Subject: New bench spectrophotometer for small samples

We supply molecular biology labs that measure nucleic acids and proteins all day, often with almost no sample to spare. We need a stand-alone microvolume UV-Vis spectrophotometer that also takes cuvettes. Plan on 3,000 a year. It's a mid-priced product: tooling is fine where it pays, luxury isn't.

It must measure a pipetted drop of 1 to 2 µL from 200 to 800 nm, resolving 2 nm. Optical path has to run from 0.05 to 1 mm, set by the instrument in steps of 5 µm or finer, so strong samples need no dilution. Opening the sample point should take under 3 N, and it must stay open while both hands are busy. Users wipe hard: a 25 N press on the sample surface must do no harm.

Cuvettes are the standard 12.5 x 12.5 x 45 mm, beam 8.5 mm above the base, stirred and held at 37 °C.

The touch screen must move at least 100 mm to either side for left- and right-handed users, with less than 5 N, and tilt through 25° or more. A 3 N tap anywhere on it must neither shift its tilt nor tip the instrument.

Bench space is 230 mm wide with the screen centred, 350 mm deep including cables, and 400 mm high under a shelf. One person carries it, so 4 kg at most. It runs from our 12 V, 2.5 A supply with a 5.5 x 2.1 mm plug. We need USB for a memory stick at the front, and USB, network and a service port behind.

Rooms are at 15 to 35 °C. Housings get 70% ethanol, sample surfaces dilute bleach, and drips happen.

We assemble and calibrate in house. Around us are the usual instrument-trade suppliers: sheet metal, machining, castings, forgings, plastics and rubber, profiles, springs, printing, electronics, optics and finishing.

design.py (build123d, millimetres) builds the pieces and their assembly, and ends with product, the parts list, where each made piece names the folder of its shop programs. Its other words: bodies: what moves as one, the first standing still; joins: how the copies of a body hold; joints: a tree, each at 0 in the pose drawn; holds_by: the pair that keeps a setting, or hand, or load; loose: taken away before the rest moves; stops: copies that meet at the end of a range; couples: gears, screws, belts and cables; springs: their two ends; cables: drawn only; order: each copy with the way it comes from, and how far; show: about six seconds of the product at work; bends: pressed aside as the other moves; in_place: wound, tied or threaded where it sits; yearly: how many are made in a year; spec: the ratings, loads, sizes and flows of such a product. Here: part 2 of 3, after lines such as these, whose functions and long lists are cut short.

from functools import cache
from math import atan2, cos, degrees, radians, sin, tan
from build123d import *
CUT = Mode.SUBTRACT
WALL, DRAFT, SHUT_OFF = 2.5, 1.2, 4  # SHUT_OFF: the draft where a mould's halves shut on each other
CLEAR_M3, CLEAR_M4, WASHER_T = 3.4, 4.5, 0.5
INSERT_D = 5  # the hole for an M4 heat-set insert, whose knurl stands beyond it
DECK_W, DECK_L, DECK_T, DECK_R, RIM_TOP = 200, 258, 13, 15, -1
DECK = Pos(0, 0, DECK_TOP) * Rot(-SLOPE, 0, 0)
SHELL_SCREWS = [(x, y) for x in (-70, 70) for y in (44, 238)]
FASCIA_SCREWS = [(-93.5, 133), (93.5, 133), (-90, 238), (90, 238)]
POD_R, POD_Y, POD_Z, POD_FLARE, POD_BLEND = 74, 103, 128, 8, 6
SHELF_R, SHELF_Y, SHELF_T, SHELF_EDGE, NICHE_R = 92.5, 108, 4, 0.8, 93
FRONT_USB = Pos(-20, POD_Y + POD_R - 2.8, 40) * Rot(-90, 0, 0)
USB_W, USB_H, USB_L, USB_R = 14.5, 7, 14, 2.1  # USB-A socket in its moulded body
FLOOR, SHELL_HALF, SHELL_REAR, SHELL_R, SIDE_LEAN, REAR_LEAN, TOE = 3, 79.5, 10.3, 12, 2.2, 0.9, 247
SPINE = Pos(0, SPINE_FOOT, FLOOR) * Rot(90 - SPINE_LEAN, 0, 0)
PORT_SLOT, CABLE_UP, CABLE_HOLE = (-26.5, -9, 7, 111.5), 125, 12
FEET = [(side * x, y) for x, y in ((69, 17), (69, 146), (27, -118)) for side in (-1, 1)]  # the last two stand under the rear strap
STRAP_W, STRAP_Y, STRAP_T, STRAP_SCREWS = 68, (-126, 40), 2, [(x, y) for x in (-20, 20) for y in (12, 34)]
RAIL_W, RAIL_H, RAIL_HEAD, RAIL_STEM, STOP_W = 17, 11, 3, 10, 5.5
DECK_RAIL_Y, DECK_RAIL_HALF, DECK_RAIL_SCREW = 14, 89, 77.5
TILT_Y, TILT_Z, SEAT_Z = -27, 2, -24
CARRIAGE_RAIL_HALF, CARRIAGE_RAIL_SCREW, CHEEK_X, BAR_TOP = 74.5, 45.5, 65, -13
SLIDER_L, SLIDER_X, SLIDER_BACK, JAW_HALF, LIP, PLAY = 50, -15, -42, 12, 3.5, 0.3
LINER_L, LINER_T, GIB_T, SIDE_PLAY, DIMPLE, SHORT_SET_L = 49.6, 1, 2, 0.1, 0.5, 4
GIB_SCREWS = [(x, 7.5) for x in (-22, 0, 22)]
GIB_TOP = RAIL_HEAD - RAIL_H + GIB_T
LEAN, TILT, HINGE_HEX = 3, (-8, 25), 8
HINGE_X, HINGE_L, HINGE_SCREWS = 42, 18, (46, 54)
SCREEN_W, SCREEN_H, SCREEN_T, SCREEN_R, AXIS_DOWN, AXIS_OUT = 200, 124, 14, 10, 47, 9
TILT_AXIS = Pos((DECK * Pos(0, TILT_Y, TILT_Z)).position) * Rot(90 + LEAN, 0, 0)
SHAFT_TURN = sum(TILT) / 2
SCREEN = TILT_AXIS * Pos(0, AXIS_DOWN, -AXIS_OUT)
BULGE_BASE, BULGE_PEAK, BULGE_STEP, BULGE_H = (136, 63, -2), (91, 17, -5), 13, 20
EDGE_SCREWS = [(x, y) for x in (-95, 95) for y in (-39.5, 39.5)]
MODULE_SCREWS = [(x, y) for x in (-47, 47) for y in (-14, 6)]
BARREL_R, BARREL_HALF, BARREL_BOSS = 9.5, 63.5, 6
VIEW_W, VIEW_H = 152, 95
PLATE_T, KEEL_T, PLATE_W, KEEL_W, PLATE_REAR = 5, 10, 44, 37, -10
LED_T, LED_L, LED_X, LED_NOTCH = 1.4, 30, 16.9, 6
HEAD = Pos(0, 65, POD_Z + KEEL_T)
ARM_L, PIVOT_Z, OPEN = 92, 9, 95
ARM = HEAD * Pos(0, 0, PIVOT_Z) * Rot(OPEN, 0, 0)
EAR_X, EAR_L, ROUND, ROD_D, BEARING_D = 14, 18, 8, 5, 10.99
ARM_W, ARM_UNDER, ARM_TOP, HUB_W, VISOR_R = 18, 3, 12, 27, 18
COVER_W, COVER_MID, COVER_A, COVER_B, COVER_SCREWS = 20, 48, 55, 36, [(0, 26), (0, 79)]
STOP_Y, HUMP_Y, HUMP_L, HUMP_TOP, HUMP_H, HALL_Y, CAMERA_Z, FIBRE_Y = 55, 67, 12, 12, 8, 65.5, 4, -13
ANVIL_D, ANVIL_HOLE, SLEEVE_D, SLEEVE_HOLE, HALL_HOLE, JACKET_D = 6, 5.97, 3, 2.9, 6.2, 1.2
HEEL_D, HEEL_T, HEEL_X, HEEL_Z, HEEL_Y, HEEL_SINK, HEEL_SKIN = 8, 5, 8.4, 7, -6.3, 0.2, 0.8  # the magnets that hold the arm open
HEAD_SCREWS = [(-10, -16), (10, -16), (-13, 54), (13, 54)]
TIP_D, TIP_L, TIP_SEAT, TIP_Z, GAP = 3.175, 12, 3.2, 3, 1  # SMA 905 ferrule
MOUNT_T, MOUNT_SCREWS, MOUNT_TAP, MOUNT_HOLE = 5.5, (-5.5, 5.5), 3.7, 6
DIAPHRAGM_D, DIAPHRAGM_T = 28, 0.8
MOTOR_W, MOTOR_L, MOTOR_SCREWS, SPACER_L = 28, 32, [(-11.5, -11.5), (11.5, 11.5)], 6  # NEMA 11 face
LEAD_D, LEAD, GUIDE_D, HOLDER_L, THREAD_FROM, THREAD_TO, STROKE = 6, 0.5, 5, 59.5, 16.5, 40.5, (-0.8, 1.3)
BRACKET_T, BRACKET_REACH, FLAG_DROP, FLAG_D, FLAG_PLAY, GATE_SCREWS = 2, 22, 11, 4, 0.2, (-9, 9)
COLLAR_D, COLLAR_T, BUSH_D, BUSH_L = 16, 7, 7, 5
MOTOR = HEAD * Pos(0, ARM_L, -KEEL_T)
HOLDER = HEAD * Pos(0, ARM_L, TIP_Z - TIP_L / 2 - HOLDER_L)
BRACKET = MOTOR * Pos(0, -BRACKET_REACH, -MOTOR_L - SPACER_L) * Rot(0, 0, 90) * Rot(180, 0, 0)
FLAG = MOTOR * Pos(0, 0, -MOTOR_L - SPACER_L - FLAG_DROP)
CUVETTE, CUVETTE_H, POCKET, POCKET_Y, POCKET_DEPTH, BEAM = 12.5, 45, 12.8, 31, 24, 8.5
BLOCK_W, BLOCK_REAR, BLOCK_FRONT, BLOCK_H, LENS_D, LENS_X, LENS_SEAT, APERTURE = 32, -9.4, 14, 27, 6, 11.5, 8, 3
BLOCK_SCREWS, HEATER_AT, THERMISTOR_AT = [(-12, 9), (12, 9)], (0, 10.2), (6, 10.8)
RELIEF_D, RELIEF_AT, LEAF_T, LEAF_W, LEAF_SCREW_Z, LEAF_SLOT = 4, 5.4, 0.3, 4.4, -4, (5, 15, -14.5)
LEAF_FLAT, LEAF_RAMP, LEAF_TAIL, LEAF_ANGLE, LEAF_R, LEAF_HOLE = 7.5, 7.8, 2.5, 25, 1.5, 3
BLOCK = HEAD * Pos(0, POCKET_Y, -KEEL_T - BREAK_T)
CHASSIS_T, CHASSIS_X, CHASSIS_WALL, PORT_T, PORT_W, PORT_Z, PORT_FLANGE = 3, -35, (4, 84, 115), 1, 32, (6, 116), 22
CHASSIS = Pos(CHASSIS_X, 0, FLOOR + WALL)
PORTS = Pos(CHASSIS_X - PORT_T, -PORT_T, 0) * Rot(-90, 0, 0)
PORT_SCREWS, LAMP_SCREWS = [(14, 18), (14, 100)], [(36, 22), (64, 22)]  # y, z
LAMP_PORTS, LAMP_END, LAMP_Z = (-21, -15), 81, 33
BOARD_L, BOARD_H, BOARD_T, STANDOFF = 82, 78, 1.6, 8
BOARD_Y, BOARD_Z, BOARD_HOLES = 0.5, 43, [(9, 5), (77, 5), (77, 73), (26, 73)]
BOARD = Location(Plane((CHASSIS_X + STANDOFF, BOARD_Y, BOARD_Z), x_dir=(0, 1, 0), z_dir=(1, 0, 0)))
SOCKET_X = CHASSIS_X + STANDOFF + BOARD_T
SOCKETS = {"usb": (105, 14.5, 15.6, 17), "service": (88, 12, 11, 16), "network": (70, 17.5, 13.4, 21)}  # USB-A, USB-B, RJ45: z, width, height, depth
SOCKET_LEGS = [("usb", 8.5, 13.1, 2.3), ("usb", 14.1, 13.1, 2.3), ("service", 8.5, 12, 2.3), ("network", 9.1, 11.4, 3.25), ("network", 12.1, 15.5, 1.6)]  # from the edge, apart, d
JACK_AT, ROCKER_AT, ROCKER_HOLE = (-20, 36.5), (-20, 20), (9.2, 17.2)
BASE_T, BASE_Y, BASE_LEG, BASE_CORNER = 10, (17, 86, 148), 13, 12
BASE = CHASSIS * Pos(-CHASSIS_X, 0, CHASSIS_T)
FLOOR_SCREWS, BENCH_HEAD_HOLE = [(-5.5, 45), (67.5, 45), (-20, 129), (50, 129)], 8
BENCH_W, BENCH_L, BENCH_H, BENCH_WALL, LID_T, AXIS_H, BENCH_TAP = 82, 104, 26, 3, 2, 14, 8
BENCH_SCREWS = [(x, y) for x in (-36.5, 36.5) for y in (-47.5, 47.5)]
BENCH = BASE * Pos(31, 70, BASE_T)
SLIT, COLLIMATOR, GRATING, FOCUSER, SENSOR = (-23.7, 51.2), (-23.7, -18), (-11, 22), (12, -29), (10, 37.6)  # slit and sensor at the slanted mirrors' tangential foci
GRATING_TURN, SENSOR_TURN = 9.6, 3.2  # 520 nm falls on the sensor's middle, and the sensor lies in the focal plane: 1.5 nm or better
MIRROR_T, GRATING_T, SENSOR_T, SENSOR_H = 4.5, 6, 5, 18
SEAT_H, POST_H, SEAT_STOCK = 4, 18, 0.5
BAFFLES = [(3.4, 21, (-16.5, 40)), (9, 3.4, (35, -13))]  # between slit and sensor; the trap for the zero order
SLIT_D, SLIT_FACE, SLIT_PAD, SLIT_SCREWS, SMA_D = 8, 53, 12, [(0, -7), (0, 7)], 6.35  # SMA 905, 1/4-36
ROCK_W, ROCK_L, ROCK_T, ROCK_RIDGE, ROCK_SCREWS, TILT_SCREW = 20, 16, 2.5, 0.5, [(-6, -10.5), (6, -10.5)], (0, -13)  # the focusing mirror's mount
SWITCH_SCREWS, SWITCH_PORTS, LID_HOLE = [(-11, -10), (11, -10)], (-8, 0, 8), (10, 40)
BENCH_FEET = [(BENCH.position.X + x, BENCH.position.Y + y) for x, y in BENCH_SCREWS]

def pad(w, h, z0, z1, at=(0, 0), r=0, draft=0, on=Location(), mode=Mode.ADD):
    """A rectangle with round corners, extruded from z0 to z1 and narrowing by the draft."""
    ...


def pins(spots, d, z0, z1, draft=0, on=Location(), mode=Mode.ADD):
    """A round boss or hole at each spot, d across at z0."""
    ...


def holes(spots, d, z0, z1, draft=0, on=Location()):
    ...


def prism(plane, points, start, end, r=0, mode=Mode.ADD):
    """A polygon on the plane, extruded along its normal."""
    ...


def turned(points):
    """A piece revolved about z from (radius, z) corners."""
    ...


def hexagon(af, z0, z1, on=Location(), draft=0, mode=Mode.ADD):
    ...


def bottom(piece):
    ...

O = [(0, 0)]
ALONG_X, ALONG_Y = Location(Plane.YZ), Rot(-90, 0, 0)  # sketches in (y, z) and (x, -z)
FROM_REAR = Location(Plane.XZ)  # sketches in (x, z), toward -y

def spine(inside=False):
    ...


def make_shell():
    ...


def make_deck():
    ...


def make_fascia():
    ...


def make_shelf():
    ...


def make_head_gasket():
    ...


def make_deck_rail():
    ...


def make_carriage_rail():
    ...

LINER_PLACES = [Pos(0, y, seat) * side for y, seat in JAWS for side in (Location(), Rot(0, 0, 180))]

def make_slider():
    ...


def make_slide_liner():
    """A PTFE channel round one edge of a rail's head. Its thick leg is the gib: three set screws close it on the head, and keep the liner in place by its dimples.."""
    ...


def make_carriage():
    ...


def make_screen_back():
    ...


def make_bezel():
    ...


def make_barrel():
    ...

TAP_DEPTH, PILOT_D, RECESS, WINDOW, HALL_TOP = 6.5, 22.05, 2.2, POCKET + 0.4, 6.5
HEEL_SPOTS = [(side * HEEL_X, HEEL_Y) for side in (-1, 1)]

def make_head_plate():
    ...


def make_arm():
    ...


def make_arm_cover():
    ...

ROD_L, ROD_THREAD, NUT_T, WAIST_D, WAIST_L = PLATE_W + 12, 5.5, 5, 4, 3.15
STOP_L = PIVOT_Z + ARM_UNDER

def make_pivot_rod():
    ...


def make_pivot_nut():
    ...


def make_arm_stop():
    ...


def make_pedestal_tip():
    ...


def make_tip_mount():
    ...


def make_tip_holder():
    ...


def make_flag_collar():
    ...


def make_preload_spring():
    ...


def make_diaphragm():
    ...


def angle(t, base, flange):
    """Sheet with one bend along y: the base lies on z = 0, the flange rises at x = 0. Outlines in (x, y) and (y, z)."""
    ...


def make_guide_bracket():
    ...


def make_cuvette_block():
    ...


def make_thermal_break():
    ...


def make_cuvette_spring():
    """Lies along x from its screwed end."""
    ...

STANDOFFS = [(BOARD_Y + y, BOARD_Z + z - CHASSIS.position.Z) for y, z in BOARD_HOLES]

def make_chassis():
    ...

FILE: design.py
def make_rear_strap():
    """Lies under the shell's floor, at z = 0, and steps up behind it to make room for the rear feet."""
    t, (rear, front) = STRAP_T, STRAP_Y
    with BuildPart() as piece:
        prism(Plane.YZ, [(front, -t), (-12, -t), (-16, 0), (rear, 0), (rear, t), (-15.5, t), (-11.5, 0), (front, 0)], -STRAP_W / 2, STRAP_W / 2)
        fillet(piece.edges().filter_by(Axis.Z), 8)
        fillet(piece.edges().filter_by(Axis.X).filter_by_position(Axis.Y, -17, -11), 3)
        with Locations(*[Pos(*spot, -t) * Rot(180, 0, 0) for spot in STRAP_SCREWS]):
            CounterSinkHole(CLEAR_M3 / 2, 3.4, counter_sink_angle=90)
    return piece.part


def make_base_plate():
    """Carries the spectrometer on two legs."""
    (rear, middle, front), left, right = BASE_Y, BENCH_FEET[0][0] - BASE_LEG / 2, BENCH_FEET[-1][0] + BASE_LEG / 2
    legs = [(left, middle), (left, rear), (left + BASE_LEG, rear), (left + BASE_LEG, middle), (right - BASE_LEG, middle), (right - BASE_LEG, rear), (right, rear)]
    with BuildPart() as piece:
        prism(Plane.XY, [(-right, middle), *legs, (right, front - BASE_CORNER), (right - BASE_CORNER, front), (BASE_CORNER - right, front), (-right, front - BASE_CORNER)], 0, BASE_T, 4)
        holes(BENCH_FEET, CLEAR_M3, 0, BASE_T)
        holes(FLOOR_SCREWS, 3, 0, BASE_T)
    return piece.part


def make_port_plate():
    t, (low, high), left = PORT_T, PORT_Z, PORTS.position.X
    with BuildPart() as piece:
        add(angle(t, [(2 * t, -low), (PORT_W, -low), (PORT_W, -high), (2 * t, -high)], [(-low, 2 * t), (-high, 2 * t), (-high, PORT_FLANGE), (-low, PORT_FLANGE)]))
        for z, w, h, _ in SOCKETS.values():
            pad(h + 0.8, w + 0.8, 0, t, (SOCKET_X + h / 2 - left, -z), 0.3, mode=CUT)
        holes([(JACK_AT[0] - left, -JACK_AT[1])], 8.2, 0, t)
        pad(*ROCKER_HOLE, 0, t, (ROCKER_AT[0] - left, -ROCKER_AT[1]), mode=CUT)
        holes([(-z, y + t) for y, z in PORT_SCREWS], CLEAR_M3, 0, t, on=ALONG_X)
    return piece.part


def make_socket_cap():
    with BuildPart() as piece:
        pad(12.6, 13.4, 0, 1.5, r=1.6, draft=3)
        pad(8, 8.7, 0, -5, r=1, draft=1)  # grips in the USB-B socket
        pad(6.2, 6.9, -5, 0, r=0.5, draft=1, mode=CUT)
    return piece.part


def make_control_board():
    with BuildPart() as piece:
        pad(BOARD_L, BOARD_H, 0, BOARD_T, (BOARD_L / 2, BOARD_H / 2))
        holes(BOARD_HOLES, 3.2, 0, BOARD_T)
        for kind, x, apart, d in SOCKET_LEGS:
            holes([(x, SOCKETS[kind][0] - BOARD_Z + side * apart / 2) for side in (-1, 1)], d, 0, BOARD_T)
    return piece.part


def facing(at, a, b, turn=0):
    """The place on its seat of a mirror that throws light from a to b."""
    way = (Vector(a) - Vector(at)).normalized() + (Vector(b) - Vector(at)).normalized()
    return Pos(*at, SEAT_H) * Rot(0, 0, degrees(atan2(way.Y, way.X)) - 90 + turn)


AT_COLLIMATOR, AT_GRATING = facing(COLLIMATOR, SLIT, GRATING), facing(GRATING, COLLIMATOR, FOCUSER, GRATING_TURN)
AT_FOCUSER, AT_SENSOR = facing(FOCUSER, GRATING, SENSOR), facing(SENSOR, FOCUSER, FOCUSER, SENSOR_TURN)
AT_SLIT = Pos(SLIT[0], SLIT_FACE, AXIS_H) * ALONG_Y
# Each seat: its place, width and depth, and the posts behind it (x, width, depth)
SEATS = [(AT_COLLIMATOR, 14, MIRROR_T, [(0, 14, 4.5)]), (AT_GRATING, 13, GRATING_T, [(0, 13, 4.5)]), (AT_SENSOR, 28, SENSOR_T, [(-12, 4, 9), (12, 4, 9)]), (AT_FOCUSER, ROCK_W, ROCK_L - 0.5, [])]


@cache
def bench_casting():
    floor = BENCH_WALL - SEAT_H
    with BuildPart() as piece:
        pad(BENCH_W, BENCH_L, BENCH_H, 0, r=5, draft=1.2)
        pad(SLIT_PAD, 6, BENCH_H, BENCH_WALL, (SLIT[0], SLIT_FACE - 2.2), draft=1.2)
        with BuildSketch(Plane.XY.offset(BENCH_H)) as room:
            Rectangle(BENCH_W - 2 * BENCH_WALL, BENCH_L - 2 * BENCH_WALL)
            with Locations(*BENCH_SCREWS):
                Circle(3.4, mode=CUT)
            fillet(room.vertices(), 2.5)
        extrude(amount=BENCH_WALL - BENCH_H, taper=2, mode=CUT)
        fillet(piece.faces().filter_by(Plane.XY).sort_by(Axis.Z)[2].edges(), 1)
        for w, length, at in BAFFLES:
            pad(w, length, BENCH_WALL, BENCH_H, at, 1.2, 2)
        for place, w, depth, posts in SEATS:
            pad(w, depth, floor, SEAT_STOCK, (0, -depth / 2), 1, 5, place)
            for x, across, along in posts:
                pad(across, along, floor, POST_H - SEAT_H, (x, 2 * SEAT_STOCK - depth - along / 2), 1.2, 2.5, place)
    return piece.part


@cache
def make_bench():
    with BuildPart() as piece:
        add(bench_casting())
        for place, w, depth, _ in SEATS:  # milled: the seat, and the face of its posts
            pad(w, depth, 0, POST_H - SEAT_H, (0, -depth / 2), on=place, mode=CUT)
        holes(ROCK_SCREWS, 3, 0, -SEAT_H, on=AT_FOCUSER)
        pad(SLIT_PAD, 2 * BENCH_H, 0, 2, on=AT_SLIT, mode=CUT)
        holes(O, SLIT_D, 0, -6, on=AT_SLIT)
        holes(SLIT_SCREWS, 2, 0, -6, on=AT_SLIT)
        holes(BENCH_SCREWS, 3, 0, BENCH_TAP)
        holes(BENCH_SCREWS, 3, BENCH_H, BENCH_H - BENCH_TAP)
    return piece.part


ROCK_TOP = ROCK_RIDGE + ROCK_T


@cache
def mount_profile():
    back, up = -MIRROR_T - ROCK_T, POST_H - SEAT_H
    with BuildPart() as piece:
        prism(Plane.YZ, [(-ROCK_L, ROCK_RIDGE), (-3.5, ROCK_RIDGE), (-3, 0), (-2, 0), (-1.5, ROCK_RIDGE), (0, ROCK_RIDGE), (0, ROCK_TOP), (-MIRROR_T, ROCK_TOP), (-MIRROR_T, up), (back, up),
                         (back, ROCK_TOP), (-ROCK_L, ROCK_TOP)], -ROCK_W / 2, ROCK_W / 2)
    return piece.part


def make_mirror_mount():
    """Rocks on its ridge against a set screw, to lay the spectrum on the pixels."""
    with BuildPart() as piece:
        add(mount_profile())
        holes(ROCK_SCREWS, 4, 0, ROCK_TOP)
        holes([TILT_SCREW], 3, 0, ROCK_TOP)
    return piece.part


def make_bench_lid():
    with BuildPart() as piece:
        pad(BENCH_W, BENCH_L, 0, LID_T, r=5)
        holes(BENCH_SCREWS + SWITCH_SCREWS, CLEAR_M3, 0, LID_T)
        holes([LID_HOLE], 5, 0, LID_T)
    return piece.part


# Bought parts
def screw(d, length, head_d, head_h, drive="cross"):
    """Origin under the head; a countersunk head has it on top."""
    r, big = d / 2, head_d / 2
    dome = [(r, 0), (big, 0), (big, 0.45 * head_h), (0.6 * big, head_h), (0, head_h)]
    head = {"cross": dome, "button": dome, "socket": [(r, 0), (big, 0), (big, head_h), (0, head_h)], "sunk": [(r, -head_h), (big, 0), (0, 0)]}[drive]
    crown = head[-1][1]
    with BuildPart() as piece:
        add(turned([(0, -length), (0.75 * r, -length), (r, 0.25 * r - length), *head]))
        if drive == "cross":
            pad(0.5 * head_d, 0.13 * head_d, crown, crown / 2, mode=CUT)
            pad(0.13 * head_d, 0.5 * head_d, crown, crown / 2, mode=CUT)
        else:
            hexagon(0.8 * d if drive == "socket" else 0.65 * d, crown, crown - 0.4 * d, mode=CUT)
    return piece.part


def ring(bore, d, z0, z1):
    return turned([(bore / 2, z0), (d / 2, z0), (d / 2, z1), (bore / 2, z1)])


def slab(w, h, z0, z1, r=0):
    with BuildPart() as piece:
        pad(w, h, z0, z1, r=r)
    return piece.part


def make_hinge_body():
    with BuildPart() as piece:
        pins(O, 13.6, HINGE_X, HINGE_X + HINGE_L, on=ALONG_X)
        pad(HINGE_L, 13.6, -AXIS_OUT, 0, (HINGE_X + HINGE_L / 2, 0))
        holes(O, 5, HINGE_X + 4, HINGE_X + HINGE_L, on=ALONG_X)
        half = radians(20 + (TILT[1] - TILT[0]) / 2)  # the notch that limits the tilt
        prism(Plane.YZ, [(0, 0), (12 * sin(half), 12 * cos(half)), (-12 * sin(half), 12 * cos(half))], HINGE_X + HINGE_L - 4, HINGE_X + HINGE_L, mode=CUT)
        holes([(x, 0) for x in HINGE_SCREWS], 3, -AXIS_OUT, -3.5)
    return piece.part


def make_hinge_shaft():
    with BuildPart() as piece:
        pins(O, 5, HINGE_X + 4, CHEEK_X, on=ALONG_X)
        hexagon(HINGE_HEX, CHEEK_X, CHEEK_X + 14, ALONG_X)
        half = radians(20)
        prism(Plane.YZ, [(0, 0), (6.5 * sin(half), 6.5 * cos(half)), (-6.5 * sin(half), 6.5 * cos(half))], HINGE_X + HINGE_L - 3.8, HINGE_X + HINGE_L)
    return piece.part


def make_display():
    with BuildPart() as piece:
        pad(165, 104, WALL - SCREEN_T, WALL - SCREEN_T + 4.5)
        pad(VIEW_W - 0.6, VIEW_H - 0.6, WALL - SCREEN_T, 0.7 - SCREEN_T, r=0.5)
    return piece.part


def make_computer():
    with BuildPart() as piece:
        pad(102, 32, -BOARD_T, 0, (0, -4), 2)
        pad(70, 22, 0, 4, (0, -4))
        holes(MODULE_SCREWS, 2.5, -BOARD_T, 0)
    return piece.part


def make_strain_relief():
    with BuildPart() as piece:
        add(turned([(4, -WALL - 2.5), (5.5, -WALL - 2.5), (6.6, -WALL - 0.8), (6.6, -WALL - 0.3), (CABLE_HOLE / 2, -WALL - 0.3), (CABLE_HOLE / 2, 0), (6, 4), (5, 6), (5, 11), (4, 11)]))
        pad(18.5, 19, 0, 2, r=1)
        holes(O, 8, 0, 2)
    return piece.part


def make_cable_tie():
    with BuildPart() as piece:
        add(ring(10, 12, 7, 10))
        prism(Plane.XY, [(-2, 5.6), (2, 5.6), (2, 9), (0.5, 9), (0.5, 17), (-0.3, 17), (-0.5, 9), (-2, 9)], 7, 10)
    return piece.part


def make_motor():
    with BuildPart() as piece:
        pad(MOTOR_W, MOTOR_W, 0, -MOTOR_L, r=2.5)
        pins(O, 22, 0, 2)
        holes(O, 7, 2, -MOTOR_L)
        holes(O, 14.1, -2, 1 - MOTOR_L)
        holes(MOTOR_SCREWS, 2.7, 0, -MOTOR_L)
    return piece.part


def make_gate():
    with BuildPart() as piece:
        pad(24, 6, 0, 2, (0, 2))
        pad(13, 7, 0, 8, (0, 2.5))
        pad(5, 9, 0, 8, (0, -0.5), mode=CUT)
        holes([(x, 2) for x in GATE_SCREWS], 2.2, 0, 2)
    return piece.part


def make_hall_sensor():
    with BuildPart() as piece:
        pins(O, HALL_HOLE - 0.1, -KEEL_T, CAMERA_Z + 2)
        split(bisect_by=Plane.XZ)
    return piece.part


def make_cuvette():
    with BuildPart() as piece:
        pad(CUVETTE, CUVETTE, 0, CUVETTE_H)
        chamfer(bottom(piece).edges(), 0.4)
        pad(10, 10, 1.25, CUVETTE_H, mode=CUT)
    return piece.part


def make_lamp():
    with BuildPart() as piece:
        pad(42, 42, 0, -37, (50, LAMP_Z), 2)
        holes(LAMP_SCREWS, 3, 0, -6)
        pins([(LAMP_Z, sum(LAMP_PORTS) / 2)], 12, 71, LAMP_END - 5, on=ALONG_X)
        pins([(LAMP_Z, z) for z in LAMP_PORTS], 3.2, LAMP_END - 5, LAMP_END, on=ALONG_X)  # sleeves for 1.25 mm ferrules
    return piece.part


def make_fibre_switch():
    with BuildPart() as piece:
        pad(28, 14, 0, 8, (0, -10), 1)
        holes(SWITCH_SCREWS, 3, 0, 7)
        pins([(x, -4) for x in SWITCH_PORTS], 3.2, -3, 2, on=ALONG_Y)  # sleeves for 1.25 mm ferrules
    return piece.part


def make_mirror(w, radius, foot=0):
    """Stands at foot above its seat, its face toward +y."""
    middle = AXIS_H - SEAT_H
    with BuildPart() as piece:
        pad(w, 7, foot, 2 * middle - foot, (0, 3.5 - MIRROR_T))
        with Locations((0, radius, middle)):
            Sphere(radius, mode=CUT)
    return piece.part


FERRULE_END, SLIT_NOSE, PLUG_END = SLIT[1] - SLIT_FACE, 8, 22


def make_slit():
    with BuildPart() as piece:
        pins(O, SLIT_D - 0.05, 0, -4)
        pad(10, 20, 0, 2, r=3)
        pins(O, SMA_D, 2, SLIT_NOSE)
        holes(O, TIP_SEAT, FERRULE_END, SLIT_NOSE)
        holes(SLIT_SCREWS, 2.2, 0, 2)
    return piece.part


def make_slit_plug():
    with BuildPart() as piece:
        hexagon(8, 4, 12)
        holes(O, SMA_D, 4, SLIT_NOSE)
        pins(O, TIP_D, FERRULE_END, SLIT_NOSE)
        pins(O, 4, 12, PLUG_END)
    return piece.part


def make_socket(kind):
    """Its mouth looks along -y, and it stands on the board at x = 0."""
    _, w, h, depth = SOCKETS[kind]
    with BuildPart() as piece:
        pad(h, w, 0, -depth, (h / 2, 0), on=FROM_REAR)
        if kind == "usb":  # two USB-A mouths
            for x in (3.6, 12):
                pad(5.1, 12.5, 0, -9, (x, 0), on=FROM_REAR, mode=CUT)
                pad(1.8, 11, -0.6, -9, (x + 1.1, 0), on=FROM_REAR)
        elif kind == "service":  # USB-B
            pad(7.8, 8.5, 0, -9, (h / 2, 0), 1, on=FROM_REAR, mode=CUT)
            pad(3.2, 5.6, -0.6, -9, (h / 2, 0), on=FROM_REAR)
        else:  # 8P8C, with its latch steps and two lamps
            for x, across, along in ((4.9, 7, 11.9), (9.2, 1.8, 6.3), (10.9, 1.8, 4)):
                pad(across, along, 0, -14, (x, 0), on=FROM_REAR, mode=CUT)
            for z in (-6.5, 6.5):
                pad(2, 2, 0, -0.5, (11, z), on=FROM_REAR, mode=CUT)
    return piece.part


def make_front_socket():
    with BuildPart() as piece:
        pad(USB_H, USB_W, 0, -USB_L, r=USB_R)
        pad(5.1, 12.5, 0, -9, mode=CUT)
        pad(1.8, 11, -0.6, -9, (1.1, 0))
    return piece.part


def make_jack():
    return turned([(0, -13), (5, -13), (5, -PORT_T), (4, -PORT_T), (4, 4), (2.9, 4), (2.9, -6), (1, -6), (1, 3), (0, 3.5)])


def make_jack_nut():
    with BuildPart() as piece:
        hexagon(10, 0, 2, Rot(0, 0, 30))
        holes(O, 8, 0, 2)
    return piece.part


def make_switch_body():
    w, h = ROCKER_HOLE
    with BuildPart() as piece:
        pad(11, 19.5, 0, 1.5, r=0.5)
        pad(w - 0.3, h - 0.3, 0, -13)
        for side in (-1, 1):  # the catches
            prism(Plane.YZ, [(side * (h / 2 - 0.2), -PORT_T), (side * (h / 2 + 0.6), -PORT_T), (side * (h / 2 - 0.2), -6)], -2, 2)
        pad(7.6, 15, 1.5, -5, mode=CUT)
        holes([(0, -1)], 2, -w / 2 + 0.3, w / 2 - 0.3, on=ALONG_X)
    return piece.part


def make_rocker():
    with BuildPart() as piece:
        prism(Plane.YZ, [(-6.5, -0.6), (0, -2.5), (6.5, -0.6), (6.5, 2.5), (0, 2.5), (-5.4, 4.8)], -3.6, 3.6)
        pins([(0, -1)], 1.95, -4.2, 4.2, on=ALONG_X)
    return piece.part


def make_flank_label(side, high):
    with BuildPart() as piece:
        add(spine().moved(Pos(0, -0.2, 0)))
        add(spine(), mode=CUT)
        pad(20, high, -7, 12, (side * 49, FLOOR + 2 + high / 2), 1.5, on=FROM_REAR, mode=Mode.INTERSECT)
    return piece.part


def down(place, spots, z):
    """Places for screws that enter along -z."""
    return [place * Pos(*spot, z) for spot in spots]


def up(place, spots, z):
    return [place * Pos(*spot, z) * Rot(180, 0, 0) for spot in spots]


BOTH = [Location(), Rot(0, 0, 180)]
FLANKS = [Rot(0, 90, 0), Rot(0, -90, 0)]
CUVETTE_SEAT = BLOCK * Pos(0, (POCKET - CUVETTE) / 2, -POCKET_DEPTH)
BEAM_AT = BLOCK * Pos(0, 0, BEAM - POCKET_DEPTH)
UPPER_TIP = ARM * Pos(0, ARM_L, TIP_Z + GAP - PIVOT_Z + TIP_L) * Rot(180, 0, 0)
LOWER_TIP = HEAD * Pos(0, ARM_L, TIP_Z - TIP_L)
GATE = FLAG * Pos(0, -BRACKET_REACH, 0) * Rot(90, 0, 0) * Rot(0, 0, 180)
JACK, ROCKER = (Pos(x, -PORT_T, z) * FROM_REAR for x, z in (JACK_AT, ROCKER_AT))
RELIEF_PLACES = [SPINE * Pos(0, CABLE_UP, 0), SCREEN * Pos(0, BULGE_PEAK[2], BULGE_H)]
LID = BENCH * Pos(0, 0, BENCH_H)
socket_at = lambda kind: Pos(SOCKET_X, -PORT_T - 0.3, SOCKETS[kind][0])

if __name__ == "__main__":
    tapping, small_tapping, m3x6, m3x8 = screw(2.9, 9.5, 5.5, 2.4), screw(2.2, 6.5, 4.2, 1.8), screw(3, 6, 5.6, 2.4), screw(3, 8, 5.6, 2.4)
    short_set_screw, liner, heel_magnet = ring(0, 3, -SHORT_SET_L, 0), make_slide_liner(), ring(0, HEEL_D, 0, HEEL_T)
    liners, focuser = [DECK * Pos(SLIDER_X, 0, 0) * place for place in LINER_PLACES], BENCH * AT_FOCUSER
    insert, set_screw, tip, fibre = ring(4, INSERT_D, -6, 0), ring(0, 3, -5, 0), make_pedestal_tip(), ring(0, 0.36, 0, TIP_L)
    deck_screws, carriage_screws = ([(side * x, y) for side in (-1, 1)] for x, y in ((DECK_RAIL_SCREW, DECK_RAIL_Y), (CARRIAGE_RAIL_SCREW, TILT_Y)))
    hinge_seats = up(SCREEN, [(side * x, -AXIS_DOWN) for side in (1, -1) for x in HINGE_SCREWS], -WALL)
    head_seats, floor_seats, washed = up(HEAD, HEAD_SCREWS, -KEEL_T - WALL), up(Location(), FLOOR_SCREWS, FLOOR), Pos(0, 0, WASHER_T)
    assembly = Compound(children=[
        DECK * make_shell(),  # Shell-1
        DECK * make_deck(),  # Deck-1
        DECK * make_fascia(),  # Fascia-1
        Pos(0, SHELF_Y, POD_Z) * make_shelf(),  # Shelf-1
        *[Pos(*spot, FLOOR) * turned([(0, -FLOOR), (5, -FLOOR), (6, 0), (0, 0)]) for spot in FEET],  # Foot
        Pos(0, 0, FLOOR) * make_rear_strap(),  # Rear strap-1
        *[place * screw(3, 8, 6.72, 1.86, "sunk") for place in up(Location(), STRAP_SCREWS, FLOOR - STRAP_T)],  # Strap screw
        *[place * tapping for place in down(DECK, SHELL_SCREWS, WALL - DECK_T) + up(DECK, FASCIA_SCREWS, -DECK_T)],  # Housing screw
        *[place * insert for place in up(DECK, deck_screws, WALL - DECK_T) + up(DECK, carriage_screws, SEAT_Z)],  # Insert
        DECK * Pos(0, DECK_RAIL_Y, -DECK_T) * make_deck_rail(),  # Deck rail-1
        *[place * screw(4, 20, 8.96, 2.48, "sunk") for place in up(DECK, deck_screws, -DECK_T - RAIL_H)],  # Deck rail screw
        DECK * Pos(SLIDER_X, 0, 0) * make_slider(),  # Slider-1
        *[place * liner for place in liners],  # Slide liner
        *[spot * short_set_screw for place in liners for spot in down(place, GIB_SCREWS, GIB_TOP - DIMPLE + SHORT_SET_L)],  # Gib screw
        DECK * Pos(0, TILT_Y, SEAT_Z) * make_carriage_rail(),  # Carriage rail-1
        *[place * screw(4, 16, 8.96, 2.48, "sunk") for place in up(DECK, carriage_screws, SEAT_Z - RAIL_H)],  # Carriage rail screw
        DECK * make_carriage(),  # Carriage-1
        *[TILT_AXIS * Rot(SHAFT_TURN, 0, 0) * side * make_hinge_shaft() for side in BOTH],  # Hinge shaft
        *[TILT_AXIS * side * make_hinge_body() for side in BOTH],  # Hinge body
        *[place * washed * m3x6 for place in hinge_seats],  # Hinge screw
        *[place * ring(3.2, 7, 0, WASHER_T) for place in hinge_seats + head_seats + floor_seats],  # Washer
        SCREEN * make_screen_back(),  # Screen back-1
        SCREEN * make_bezel(),  # Bezel-1
        TILT_AXIS * make_barrel(),  # Barrel-1
        SCREEN * Pos(0, -AXIS_DOWN, BARREL_BOSS + 2) * tapping,  # Barrel screw-1
        SCREEN * make_display(),  # Display-1
        SCREEN * make_computer(),  # Computer-1
        *[place * small_tapping for place in up(SCREEN, MODULE_SCREWS, -BOARD_T)],  # Computer screw
        *[place * small_tapping for place in down(SCREEN, EDGE_SCREWS, -1)],  # Screen screw
        *[place * make_strain_relief() for place in RELIEF_PLACES],  # Strain relief
        RELIEF_PLACES[1] * Rot(0, 0, -25) * make_cable_tie(),  # Cable tie-1
        HEAD * make_head_plate(),  # Head plate-1
        *[place * washed * m3x8 for place in head_seats],  # Head screw
        HEAD * Pos(0, 0, SHELF_T - KEEL_T) * make_head_gasket(),  # Head gasket-1
        *[HEAD * Pos(side * (LED_X + LED_T / 2), POCKET_Y, -KEEL_T) * slab(LED_T, LED_L, 0.3, SHELF_T - 0.3) for side in (-1, 1)],  # LED light strip
        HEAD * Pos(0, STOP_Y, -KEEL_T) * ring(0, ANVIL_D, 0, KEEL_T),  # Anvil-1
        HEAD * Pos(0, ARM_L, RECESS - KEEL_T) * ring(GUIDE_D, BUSH_D, 0, BUSH_L),  # Guide bush-1
        HEAD * Pos(0, FIBRE_Y, 0) * ring(1.5, SLEEVE_D, -16, 2),  # Fibre sleeve-1
        *[place * heel_magnet for place in up(ARM * FROM_REAR, [(x, HEEL_Z) for x, _ in HEEL_SPOTS], ROUND - HEEL_SINK) + up(HEAD, HEEL_SPOTS, -HEEL_SKIN)],  # Heel magnet
        HEAD * Pos(0, HALL_Y, 0) * make_hall_sensor(),  # Hall sensor-1
        HEAD * Pos(0, HUMP_Y + HUMP_L / 2, CAMERA_Z) * ALONG_Y * ring(0, 3.9, -4.5, 0),  # Camera-1
        *[HEAD * Pos(0, 0, PIVOT_Z) * side * turned([(3.5, -4), (5.5, -4), (5.5, 0), (6.25, 0), (6.25, 1), (3.5, 1)]).moved(Pos(0, 0, PLATE_W / 2)) for side in FLANKS],  # Bearing outer ring
        *[ARM * side * Pos(0, 0, PLATE_W / 2) * ring(ROD_D, 6.9, -4, 1) for side in FLANKS],  # Bearing inner ring
        ARM * FLANKS[0] * Pos(0, 0, -ROD_L / 2) * make_pivot_rod(),  # Pivot rod-1
        *[ARM * side * Pos(0, 0, PLATE_W / 2 + 1) * make_pivot_nut() for side in FLANKS],  # Pivot nut
        ARM * make_arm(),  # Arm-1
        ARM * Pos(0, 0, -WAIST_D / 2 - 5) * Rot(180, 0, 0) * set_screw,  # Hub screw-1
        ARM * Pos(0, STOP_Y, -PIVOT_Z) * make_arm_stop(),  # Arm stop-1
        ARM * Pos(0, STOP_Y, 1 - PIVOT_Z) * ring(0, 5, 0, 5),  # Magnet-1
        ARM * Pos(0, ARM_L, ARM_UNDER - MOUNT_T) * make_tip_mount(),  # Tip mount-1
        *[place * screw(2, 12, 3.8, 2, "socket") for place in down(ARM, [(x, ARM_L) for x in MOUNT_SCREWS], ARM_TOP)],  # Mount screw
        ARM * Pos(0, 0, ARM_TOP) * make_arm_cover(),  # Arm cover-1
        *[place * screw(2.9, 13, 5.5, 2.4) for place in up(ARM, COVER_SCREWS, ARM_UNDER + 3)],  # Cover screw
        *[place * tip for place in (UPPER_TIP, LOWER_TIP)],  # Pedestal tip
        UPPER_TIP * fibre,  # Source fibre end-1
        LOWER_TIP * fibre,  # Fibre end-1
        ARM * Pos(0, ARM_L, ARM_TOP) * turned([(JACKET_D / 2, -3.5), (MOUNT_HOLE / 2, -3.5), (MOUNT_HOLE / 2, 0), (3.3, 0), (3.3, 0.8), (1.2, 2), (JACKET_D / 2, 2)]),  # Fibre boot-1
        HEAD * Pos(0, ARM_L, -DIAPHRAGM_T) * make_diaphragm(),  # Diaphragm-1
        HOLDER * make_tip_holder(),  # Tip holder-1
        MOTOR * make_motor(),  # Stepper motor-1
        MOTOR * turned([(3.2, -2), (7, -2), (7, 1 - MOTOR_L), (LEAD_D / 2, 1 - MOTOR_L), (LEAD_D / 2, -16), (3.2, -16)]),  # Stepper rotor-1
        *[place * ring(2.7, 5, -SPACER_L, 0) for place in down(MOTOR, MOTOR_SCREWS, -MOTOR_L)],  # Spacer
        BRACKET * make_guide_bracket(),  # Guide bracket-1
        *[place * screw(2.5, 45, 4.5, 2.5, "socket") for place in up(MOTOR, MOTOR_SCREWS, -MOTOR_L - SPACER_L - BRACKET_T)],  # Motor screw
        FLAG * Pos(0, 0, COLLAR_T / 2) * make_preload_spring(),  # Preload spring-1
        FLAG * Pos(0, 0, -COLLAR_T / 2) * make_flag_collar(),  # Flag collar-1
        FLAG * FROM_REAR * Pos(0, 0, 3) * ring(0, FLAG_D, 0, 24),  # Flag pin-1
        FLAG * FLANKS[0] * Pos(0, 0, 7.485) * set_screw,  # Collar screw-1
        GATE * make_gate(),  # Home sensor-1
        *[place * screw(2, 4, 4, 1.6) for place in down(GATE, [(x, 2) for x in GATE_SCREWS], 2)],  # Gate screw
        BLOCK * make_cuvette_block(),  # Cuvette block-1
        BLOCK * make_thermal_break(),  # Thermal break-1
        *[place * screw(3, 35, 5.5, 3, "socket") for place in up(BLOCK, BLOCK_SCREWS, -BLOCK_H)],  # Block screw
        BLOCK * Location(Plane((0, BLOCK_REAR - LEAF_T, LEAF_SCREW_Z + LEAF_HOLE), x_dir=(0, 0, -1), z_dir=(0, 1, 0))) * make_cuvette_spring(),  # Cuvette spring-1
        BLOCK * FROM_REAR * Pos(0, LEAF_SCREW_Z, LEAF_T - BLOCK_REAR) * screw(2.5, 3, 4.5, 2.5, "socket"),  # Spring screw-1
        *[BEAM_AT * side * ring(0, LENS_D - 0.02, LENS_SEAT, 22) for side in FLANKS],  # Collimating lens
        *[BEAM_AT * Pos(x, -7.99, 0) * FROM_REAR * set_screw for x in (-LENS_X, LENS_X)],  # Lens screw
        BLOCK * Pos(*HEATER_AT, -BLOCK_H) * ring(0, 4, 0, 15),  # Heater-1
        BLOCK * Pos(*THERMISTOR_AT, -BLOCK_H) * ring(0, 2, 0, 9),  # Thermistor-1
        BLOCK * Pos(0, 0, -BLOCK_H) * ring(0, 15, -8, 0),  # Stirrer-1
        CUVETTE_SEAT * make_cuvette(),  # Cuvette-1
        Pos(51, 78, POD_Z + SHELF_T) * make_cuvette(),  # Cuvette-2
        FRONT_USB * make_front_socket(),  # Front USB socket-1
        CHASSIS * make_chassis(),  # Chassis-1
        *[place * ring(3, 4.2, 0, STANDOFF) for place in down(CHASSIS * ALONG_X, STANDOFFS, 0)],  # Standoff
        PORTS * make_port_plate(),  # Port plate-1
        *[place * screw(3, 4, 5.6, 2.4) for place in up(ALONG_X, PORT_SCREWS, CHASSIS_X - PORT_T)],  # Port screw
        BOARD * make_control_board(),  # Control board-1
        *[place * m3x6 for place in down(BOARD, BOARD_HOLES, BOARD_T)],  # Board screw
        socket_at("usb") * make_socket("usb"),  # USB socket-1
        socket_at("service") * make_socket("service"),  # Service socket-1
        socket_at("network") * make_socket("network"),  # Network socket-1
        socket_at("service") * Pos(SOCKETS["service"][2] / 2, 0, 0) * FROM_REAR * make_socket_cap(),  # Socket cap-1
        JACK * make_jack(),  # DC jack-1
        JACK * make_jack_nut(),  # Jack nut-1
        ROCKER * make_switch_body(),  # Power switch-1
        ROCKER * make_rocker(),  # Rocker-1
        Pos(CHASSIS_X, 0, 0) * ALONG_X * make_lamp(),  # Xenon lamp-1
        *[place * m3x8 for place in down(ALONG_X, LAMP_SCREWS, CHASSIS_X + CHASSIS_T)],  # Lamp screw
        BASE * make_base_plate(),  # Base plate-1
        *[place * washed * screw(3, 12, 5.7, 1.65, "button") for place in floor_seats],  # Floor screw
        BENCH * make_bench(),  # Bench-1
        *[place * screw(3, 20, 5.7, 1.65, "button") for place in up(BASE, BENCH_FEET, -CHASSIS_T)],  # Bench screw
        BENCH * AT_SLIT * make_slit(),  # Slit-1
        *[place * screw(2, 6, 4, 1.6) for place in down(BENCH * AT_SLIT, SLIT_SCREWS, 2)],  # Slit screw
        BENCH * AT_SLIT * make_slit_plug(),  # Slit plug-1
        BENCH * AT_COLLIMATOR * make_mirror(14, 140),  # Collimating mirror-1
        BENCH * AT_GRATING * Pos(0, -GRATING_T / 2, 0) * slab(12.7, GRATING_T, 0, 18),  # Grating-1
        focuser * make_mirror_mount(),  # Mirror mount-1
        *[place * m3x6 for place in down(focuser, ROCK_SCREWS, ROCK_TOP)],  # Mirror screw
        focuser * Pos(*TILT_SCREW, SHORT_SET_L) * short_set_screw,  # Tilt screw-1

        focuser * make_mirror(36, 136, ROCK_TOP),  # Focusing mirror-1
        BENCH * AT_SENSOR * Pos(0, -SENSOR_T / 2, 0) * slab(42, SENSOR_T, 0, SENSOR_H),  # Line sensor-1
        LID * make_bench_lid(),  # Bench lid-1
        *[place * m3x8 for place in down(LID, BENCH_SCREWS, LID_T)],  # Lid screw
        LID * Pos(*LID_HOLE, LID_T) * turned([(1.5, -4), (2.65, -4), (2.65, 0), (3.5, 0), (3.5, 1), (1.5, 1)]),  # Cable bush-1
        LID * Pos(0, 0, LID_T) * make_fibre_switch(),  # Fibre switch-1
        *[place * m3x8 for place in up(LID, SWITCH_SCREWS, 0)],  # Switch screw
        SPINE * Pos(12, 56, 0) * slab(38, 104, 0, 0.15, 1.5),  # Rating label-1
        Location() * make_flank_label(1, 40),  # Code label-1
        Location() * make_flank_label(-1, 16),  # Serial label-1
    ])


def point(place, x=0, y=0, z=0):
    return [round(v, 2) for v in (place * Pos(x, y, z)).position]


def way(place, x=0, y=0, z=1):
    return [round(v, 4) for v in (place * Pos(x, y, z)).position - place.position]


def copies(name, last, first=1):
    return [f"{name}-{k}" for k in range(first, last + 1)]


def put(what, towards=None, travel=30):
    return {"put": what if isinstance(what, list) else [what], **({"from": towards, "travel": travel} if towards else {})}


def group(name, *steps):
    return {"group": name, "steps": list(steps)}


def made(name, material, finish, **more):
    return {name: {"folder": name.lower().replace(" ", "_"), "material": material, "finish": finish, **more}}


def unit(what, finish, grams, **more):
    return {"bought": what, "finish": finish, "grams": grams, **more}


def thread(male, d, pitch, start, end):
    return {"male": male, "d": d, "pitch": pitch, "from": list(start), "to": list(end)}


def lead(d, finish, *stations):
    """A cable through (point, direction) or (body, point, direction) stations; at a bare point it runs parallel to the line from the one before to the next."""
    spots = [s if isinstance(s, list) else s[-2] for s in stations]
    heading = lambda k: [round(v, 3) for v in (Vector(spots[k + 1]) - Vector(spots[k - 1])).normalized()]
    rows = [(s, heading(k)) if isinstance(s, list) else s for k, s in enumerate(stations)]
    return {"d": d, "finish": finish, "through": [list(s) if len(s) == 3 else ["frame", *s] for s in rows]}


def act(name, joint, grip, at, by, curve, hold="Shell-1"):
    return {"act": name, "joint": joint, "from": curve[0][0], "to": curve[-1][0], "grip": grip, "at": at, "hold": hold, "by": by, "curve": curve, "source": "worked"}


# Headers on the control board, each at its middle
HEADERS = {"power": (19, 6.5), "lamp": (37, 4.5), "line sensor": (58, 4.5), "fibre switch": (77.5, 16), "motor": (77.5, 29), "home": (77.5, 42), "hall": (77.5, 53), "light": (77.5, 63),
           "heater": (68, 73.5), "stirrer": (60, 73.5), "thermistor": (52, 73.5), "camera": (39, 73.5), "front usb": (24, 62), "screen": (24, 42)}
X, Y, Z, BACK_X, BACK_Y, BACK_Z = [1, 0, 0], [0, 1, 0], [0, 0, 1], [-1, 0, 0], [0, -1, 0], [0, 0, -1]
OUT, IN, BEHIND, AHEAD, OVER, UNDER = way(DECK), way(DECK, z=-1), way(SCREEN), way(SCREEN, z=-1), way(ARM), way(ARM, z=-1)
header = lambda name, aside=0: (point(BOARD, HEADERS[name][0] + aside, HEADERS[name][1], BOARD_T), BACK_X)
BLACK, DARK, ALU, STEEL, WIRE, FIBRE = "#1b1b1d plastic", "#26272c anodised aluminium", "aluminium 6061-T6", "stainless steel 303", "red plastic", "black plastic"
HINGE, BEARING, STEPPER, SWITCH = "torque hinge 0.25 N m with end stops, hexagon shaft", "flanged ball bearing F685ZZ 5x11x5", "linear stepper motor NEMA 11, 12 V 4 W, 200 steps, rotor nut M6x0.5", "snap-in rocker switch 12 V 6 A"
lamp_port = lambda k: ([CHASSIS_X + LAMP_PORTS[k], LAMP_END, LAMP_Z], Y)
switch_port = lambda k: (point(LID, SWITCH_PORTS[k], 2, LID_T + 4), BACK_Y)
ARM_MAGNETS = ["Magnet-1", *copies("Heel magnet", 4)]
ARM_CURVE = [[0, 1.9], [-15, 1], [-30, 0.3], [-40, 0], [-60, -0.35], [-90, -0.9], [-OPEN, -2.6]]  # lowering it, at the finger tab
# Each unit's lead, from the unit to its header
HARNESS = [
    ("lamp", 2.4, ([-45, 62, 54], Z), [-41, 84, 63], [-22, 90, 54], [-12, 52, 54]),
    ("line sensor", 3, (point(BENCH, *LID_HOLE, SEAT_H + SENSOR_H), Z), (point(LID, *LID_HOLE, LID_T + 1), Z), [28, 98, 64], [-8, 68, 56]),
    ("fibre switch", 2, (point(LID, -14, -10, LID_T + 4), BACK_X), [-4, 74, 60]),
    ("motor", 2.6, (point(MOTOR, -MOTOR_W / 2, -6, -24), BACK_X), [-22, 128, 84], [-8, 90, 73]),
    ("home", 2, (point(GATE, 0, 3, 8), BACK_Y), [-5, 92, 81]),
    ("hall", 1.8, (point(HEAD, 0, HALL_Y - 1.5, -KEEL_T), BACK_Z), [-8, 118, 94], [-11, 88, 88]),
    ("camera", 1.2, (point(HEAD, 0, HALL_Y + 3, CAMERA_Z), [0, -0.7, -0.7]), (point(HEAD, 0, HALL_Y + 1.5, -KEEL_T), BACK_Z), [12, 118, 92], [12, 80, 90], [-4, 45, 112]),
    ("light", 1.6, (point(HEAD, -LED_X - LED_T / 2, POCKET_Y - 14, 0.3 - KEEL_T), BACK_Z), [-12, 80, 112]),
    ("light", 1.6, (point(HEAD, LED_X + LED_T / 2, POCKET_Y - 14, 0.3 - KEEL_T), BACK_Z), [10, 79, 110]),
    ("stirrer", 2, (point(BLOCK, 3, -6.9, -BLOCK_H - 4), BACK_Y), [-4, 65, 111]),
    ("thermistor", 1.4, (point(BLOCK, *THERMISTOR_AT, -BLOCK_H), BACK_Z), [8, 97, 88], [5, 68, 98], [-6, 54, 114]),
    ("front usb", 3, (point(FRONT_USB, z=-USB_L), BACK_Y), [-14, 118, 60], [2, 55, 76], [-6, 28, 102]),
    ("screen", 4, (point(RELIEF_PLACES[0], z=-WALL), way(SPINE, z=-1)), [-1, 7, 118], [-7, 21, 89]),
]

product = {
    "name": "Microvolume UV-Vis spectrophotometer with cuvette holder",
    "yearly": 3000,
    "pieces": {
        **made("Shell", "PC-ABS", BLACK), **made("Deck", "PC-ABS", BLACK), **made("Fascia", "PC-ABS", "#e4e6ea plastic"), **made("Shelf", "PC", "clear"),
        **made("Head gasket", "foam", "#8d9094 rubber"), **made("Slide liner", "PTFE", BLACK), **made("Thermal break", "acetal (POM)", BLACK), **made("Preload spring", "stainless steel 304", "stainless steel"),
        **made("Rear strap", "stainless steel 304", "stainless steel"),
        **made("Base plate", "mild steel S235", "zinc steel"), **made("Mirror mount", "aluminium 6063-T6", DARK),
        **made("Deck rail", "aluminium 6063-T6", DARK), **made("Carriage rail", "aluminium 6063-T6", DARK), **made("Slider", "aluminium 6063-T6", DARK),
        **made("Carriage", "PC-ABS", BLACK), **made("Screen back", "PC-ABS", BLACK), **made("Bezel", "PC-ABS", BLACK), **made("Barrel", "PC-ABS", BLACK),
        **made("Head plate", ALU, "black paint"), **made("Arm", ALU, DARK), **made("Arm cover", "PC-ABS", BLACK),
        **made("Pivot rod", STEEL, "stainless steel", threads=[thread(True, ROD_D, 0.5, (0, 0, 0), (0, 0, ROD_THREAD)), thread(True, ROD_D, 0.5, (0, 0, ROD_L), (0, 0, ROD_L - ROD_THREAD))]),
        **made("Pivot nut", ALU, "#1c2340 anodised aluminium", threads=[thread(False, ROD_D, 0.5, (0, 0, 0), (0, 0, NUT_T))]),
        **made("Arm stop", ALU, DARK, threads=[thread(True, 8, 1, (0, 0, STOP_L + 9), (0, 0, STOP_L + 2))]),
        **made("Pedestal tip", STEEL, "stainless steel"), **made("Tip mount", STEEL, "stainless steel"), **made("Flag collar", ALU, "aluminium"),
        **made("Tip holder", STEEL, "stainless steel", threads=[thread(True, LEAD_D, LEAD, (0, 0, THREAD_FROM), (0, 0, THREAD_TO))]),
        **made("Diaphragm", "TPU", "#38383c rubber"), **made("Guide bracket", "stainless steel 304", "stainless steel"),
        **made("Cuvette block", ALU, DARK), **made("Cuvette spring", "stainless spring steel 301", "stainless steel", flexible=True),
        **made("Chassis", "galvanised steel DX51D", "zinc steel"), **made("Port plate", "stainless steel 304", "stainless steel"), **made("Socket cap", "TPE", "#2c2c2e rubber"),
        **made("Control board", "FR4", "green plastic"), **made("Bench", "aluminium A380", "black paint"), **made("Bench lid", "aluminium 5052-H32", DARK),
        **{name: {"bought": size} for name, size in {
            "Foot": "FOOT 12x3", "Housing screw": "TAPPING 2.9x9.5", "Barrel screw": "TAPPING 2.9x9.5", "Cover screw": "TAPPING 2.9x13", "Screen screw": "TAPPING 2.2x6.5", "Computer screw": "TAPPING 2.2x6.5",
            "Insert": "INSERT M4x6", "Standoff": "STANDOFF M3x8", "Hinge screw": "ISO7045 M3x6", "Head screw": "ISO7045 M3x8", "Port screw": "ISO7045 M3x4", "Board screw": "ISO7045 M3x6",
            "Lamp screw": "ISO7045 M3x8", "Lid screw": "ISO7045 M3x8", "Bench screw": "ISO7380 M3x20", "Switch screw": "ISO7045 M3x8", "Gate screw": "ISO7045 M2x4", "Mount screw": "ISO4762 M2x12",
            "Motor screw": "ISO4762 M2.5x45", "Spring screw": "ISO4762 M2.5x3", "Hub screw": "ISO4026 M3x5", "Collar screw": "ISO4026 M3x5", "Lens screw": "ISO4026 M3x5",
            "Washer": "ISO7089 M3", "Flag pin": "ISO2338 4x24", "Magnet": "MAGNET 5x5", "Heel magnet": "MAGNET 8x5", "Gib screw": "ISO4026 M3x4", "Tilt screw": "ISO4026 M3x4", "Mirror screw": "ISO7045 M3x6",
            "Slit screw": "ISO7045 M2x6", "Floor screw": "ISO7380 M3x12"}.items()},
        "Anvil": {"bought": "ISO2338 6x10", "material": "stainless steel 420", "finish": "stainless steel"},  # magnetic: it draws the arm down
        "Strap screw": {"bought": "ISO10642 M3x8", "material": "stainless steel 304", "finish": "stainless steel"},
        "Deck rail screw": {"bought": "ISO10642 M4x20", "finish": "blackened steel"},
        "Carriage rail screw": {"bought": "ISO10642 M4x16", "finish": "blackened steel"},
        "Block screw": {"bought": "ISO4762 M3x35", "material": "stainless steel 304", "finish": "stainless steel"},  # stainless: it carries little heat
        "Guide bush": unit("PTFE-lined bronze bush 5 x 7 x 5", "bronze", 0.7, material="phosphor bronze"),
        "Fibre sleeve": unit("PTFE tube 1.5 x 3, 18 long", "white plastic", 0.2, material="PTFE"),  # it stands 2 above the plate, out of spills
        "Fibre boot": unit("rubber strain relief grommet for 1.2 mm fibre", "black rubber", 0.1, material="rubber"),
        "Hinge body": unit(HINGE, "blackened steel", 20, material="steel", threads=[thread(False, 3, 0.5, (x, 0, -AXIS_OUT), (x, 0, -3.5)) for x in HINGE_SCREWS]),
        "Hinge shaft": unit(HINGE, "blackened steel", 10, material="steel"),
        "Display": unit("7 inch touch display 1280 x 800, 5 V 2 W", "#1279a6 plastic", 140, material="glass"),
        "Computer": unit("computer module with USB and Ethernet, 12 V 3 W", "green plastic", 35, material="FR4"),
        "Strain relief": unit("snap-in strain relief grommet for 8 mm cable", "black rubber", 2, material="rubber"),
        "Cable tie": unit("cable tie 3 mm", "#8d9094 plastic", 0.2, material="PA6"),
        "LED light strip": unit("blue LED strip 12 V 0.3 W, self-adhesive", "#1e9bf0 plastic", 1),
        "Hall sensor": unit("linear Hall sensor 3.3 V 0.03 W on its carrier", "black plastic", 0.5),
        "Camera": unit("USB camera module 3.9 mm, 5 V 0.3 W", "black plastic", 0.3),
        "Bearing outer ring": unit(BEARING, "steel", 1.4, material="steel"),
        "Bearing inner ring": unit(BEARING, "steel", 0.7, material="steel"),
        "Source fibre end": unit("UV quartz fibre, 0.1 mm core, 0.36 over its coat", "clear", 0.003, material="quartz glass"),  # half the receiving core, so the tips may lie 0.05 out of line
        "Fibre end": unit("UV quartz fibre, 0.2 mm core, 0.36 over its coat", "clear", 0.003, material="quartz glass"),
        "Stepper motor": unit(STEPPER, "steel", 95, material="steel"),
        "Stepper rotor": unit(STEPPER, "brass", 25, material="brass", threads=[thread(False, LEAD_D, LEAD, (0, 0, 1 - MOTOR_L), (0, 0, -16))]),
        "Cable bush": unit("rubber cable bush 3 x 5 x 4", "black rubber", 0.2, material="rubber"),
        "Spacer": unit("steel spacer 2.7 x 5 x 6", "zinc steel", 0.6, material="steel"),
        "Home sensor": unit("slotted optical sensor 3.3 V 0.03 W", "black plastic", 1),
        "Collimating lens": unit("quartz collimating lens in a 6 mm barrel with fibre", "stainless steel", 2.5, material="stainless steel"),
        "Heater": unit("cartridge heater 4 x 15, 12 V 8 W with thermal fuse", "stainless steel", 1.5, material="stainless steel"),
        "Thermistor": unit("NTC thermistor probe 10k", "black plastic", 0.1),
        "Stirrer": unit("magnetic stirrer drive 12 V 0.5 W, 150 to 850 rpm", "steel", 8),
        "Cuvette": unit("quartz cuvette 12.5 x 12.5 x 45", "clear", 6, material="quartz glass", prop=True),
        "Front USB socket": unit("USB-A panel socket with lead", "#404044 plastic", 3),
        "USB socket": unit("stacked USB-A socket", "nickel", 5),
        "Service socket": unit("USB-B socket", "nickel", 3),
        "Network socket": unit("RJ45 socket with transformer", "nickel", 5),
        "DC jack": unit("DC panel socket 5.5 x 2.1, 12 V 5 A", "nickel", 5, material="brass", threads=[thread(True, 8, 0.75, (0, 0, 4), (0, 0, -PORT_T))]),
        "Jack nut": unit("panel nut M8x0.75, 10 across flats", "nickel", 0.6, material="brass", threads=[thread(False, 8, 0.75, (0, 0, 0), (0, 0, 2))]),
        "Power switch": unit(SWITCH, "black plastic", 3, material="PA6"),
        "Rocker": unit(SWITCH, "#2c2c2e plastic", 0.5, material="PA6"),
        "Xenon lamp": unit("xenon flash lamp module 12 V 2 W with two-way fibre outlet", "aluminium", 115, material="aluminium", threads=[thread(False, 3, 0.5, (*spot, 0), (*spot, -6)) for spot in LAMP_SCREWS]),
        "Slit": unit("25 um entrance slit with f/7 stop in a flanged SMA 905 socket", "stainless steel", 5, material="stainless steel", threads=[thread(True, SMA_D, 0.706, (0, 0, SLIT_NOSE), (0, 0, 2))]),
        "Slit plug": unit("SMA 905 plug on the switch's fibre", "stainless steel", 3, material="stainless steel", threads=[thread(False, SMA_D, 0.706, (0, 0, 4), (0, 0, SLIT_NOSE))]),
        "Collimating mirror": unit("concave UV mirror f 70", "chrome", 4, material="glass"),
        "Grating": unit("diffraction grating 600 lines a mm", "chrome", 3, material="glass"),
        "Focusing mirror": unit("concave UV mirror f 68", "chrome", 10, material="glass"),
        "Line sensor": unit("line sensor 2048 pixels with order filter, 5 V 0.2 W", "black plastic", 8),
        "Fibre switch": unit("2 to 1 fibre switch 5 V 0.3 W", "aluminium", 12, material="aluminium", threads=[thread(False, 3, 0.5, (*spot, 0), (*spot, 7)) for spot in SWITCH_SCREWS]),
        **{name: unit("self-adhesive label", "white plastic", 0.3, material="PET") for name in ("Rating label", "Code label", "Serial label")},
    },
    "bodies": {
        "frame": ["Shell-1"],
        "slider": ["Slider-1", *copies("Slide liner", 4), *copies("Gib screw", 12)],
        "carriage": ["Carriage-1", "Carriage rail-1", *copies("Carriage rail screw", 2), *copies("Insert", 4, 3), *copies("Hinge shaft", 2)],
        "screen": ["Screen back-1", "Bezel-1", "Barrel-1", "Barrel screw-1", "Display-1", "Computer-1", "Strain relief-2", "Cable tie-1", *copies("Hinge body", 2), *copies("Hinge screw", 4),
                   *copies("Washer", 4), *copies("Computer screw", 4), *copies("Screen screw", 4)],
        "arm": ["Arm-1", "Arm cover-1", "Pivot rod-1", "Hub screw-1", "Arm stop-1", "Magnet-1", "Tip mount-1", "Pedestal tip-1", "Source fibre end-1", "Fibre boot-1", *copies("Pivot nut", 2),
                *copies("Bearing inner ring", 2), *copies("Heel magnet", 2), *copies("Mount screw", 2), *copies("Cover screw", 2)],
        "pedestal": ["Tip holder-1", "Pedestal tip-2", "Fibre end-1", "Flag collar-1", "Flag pin-1", "Collar screw-1"],
        "rotor": ["Stepper rotor-1"],
        "rocker": ["Rocker-1"],
        "cuvette": ["Cuvette-1"],
        "cap": ["Socket cap-1"],
    },
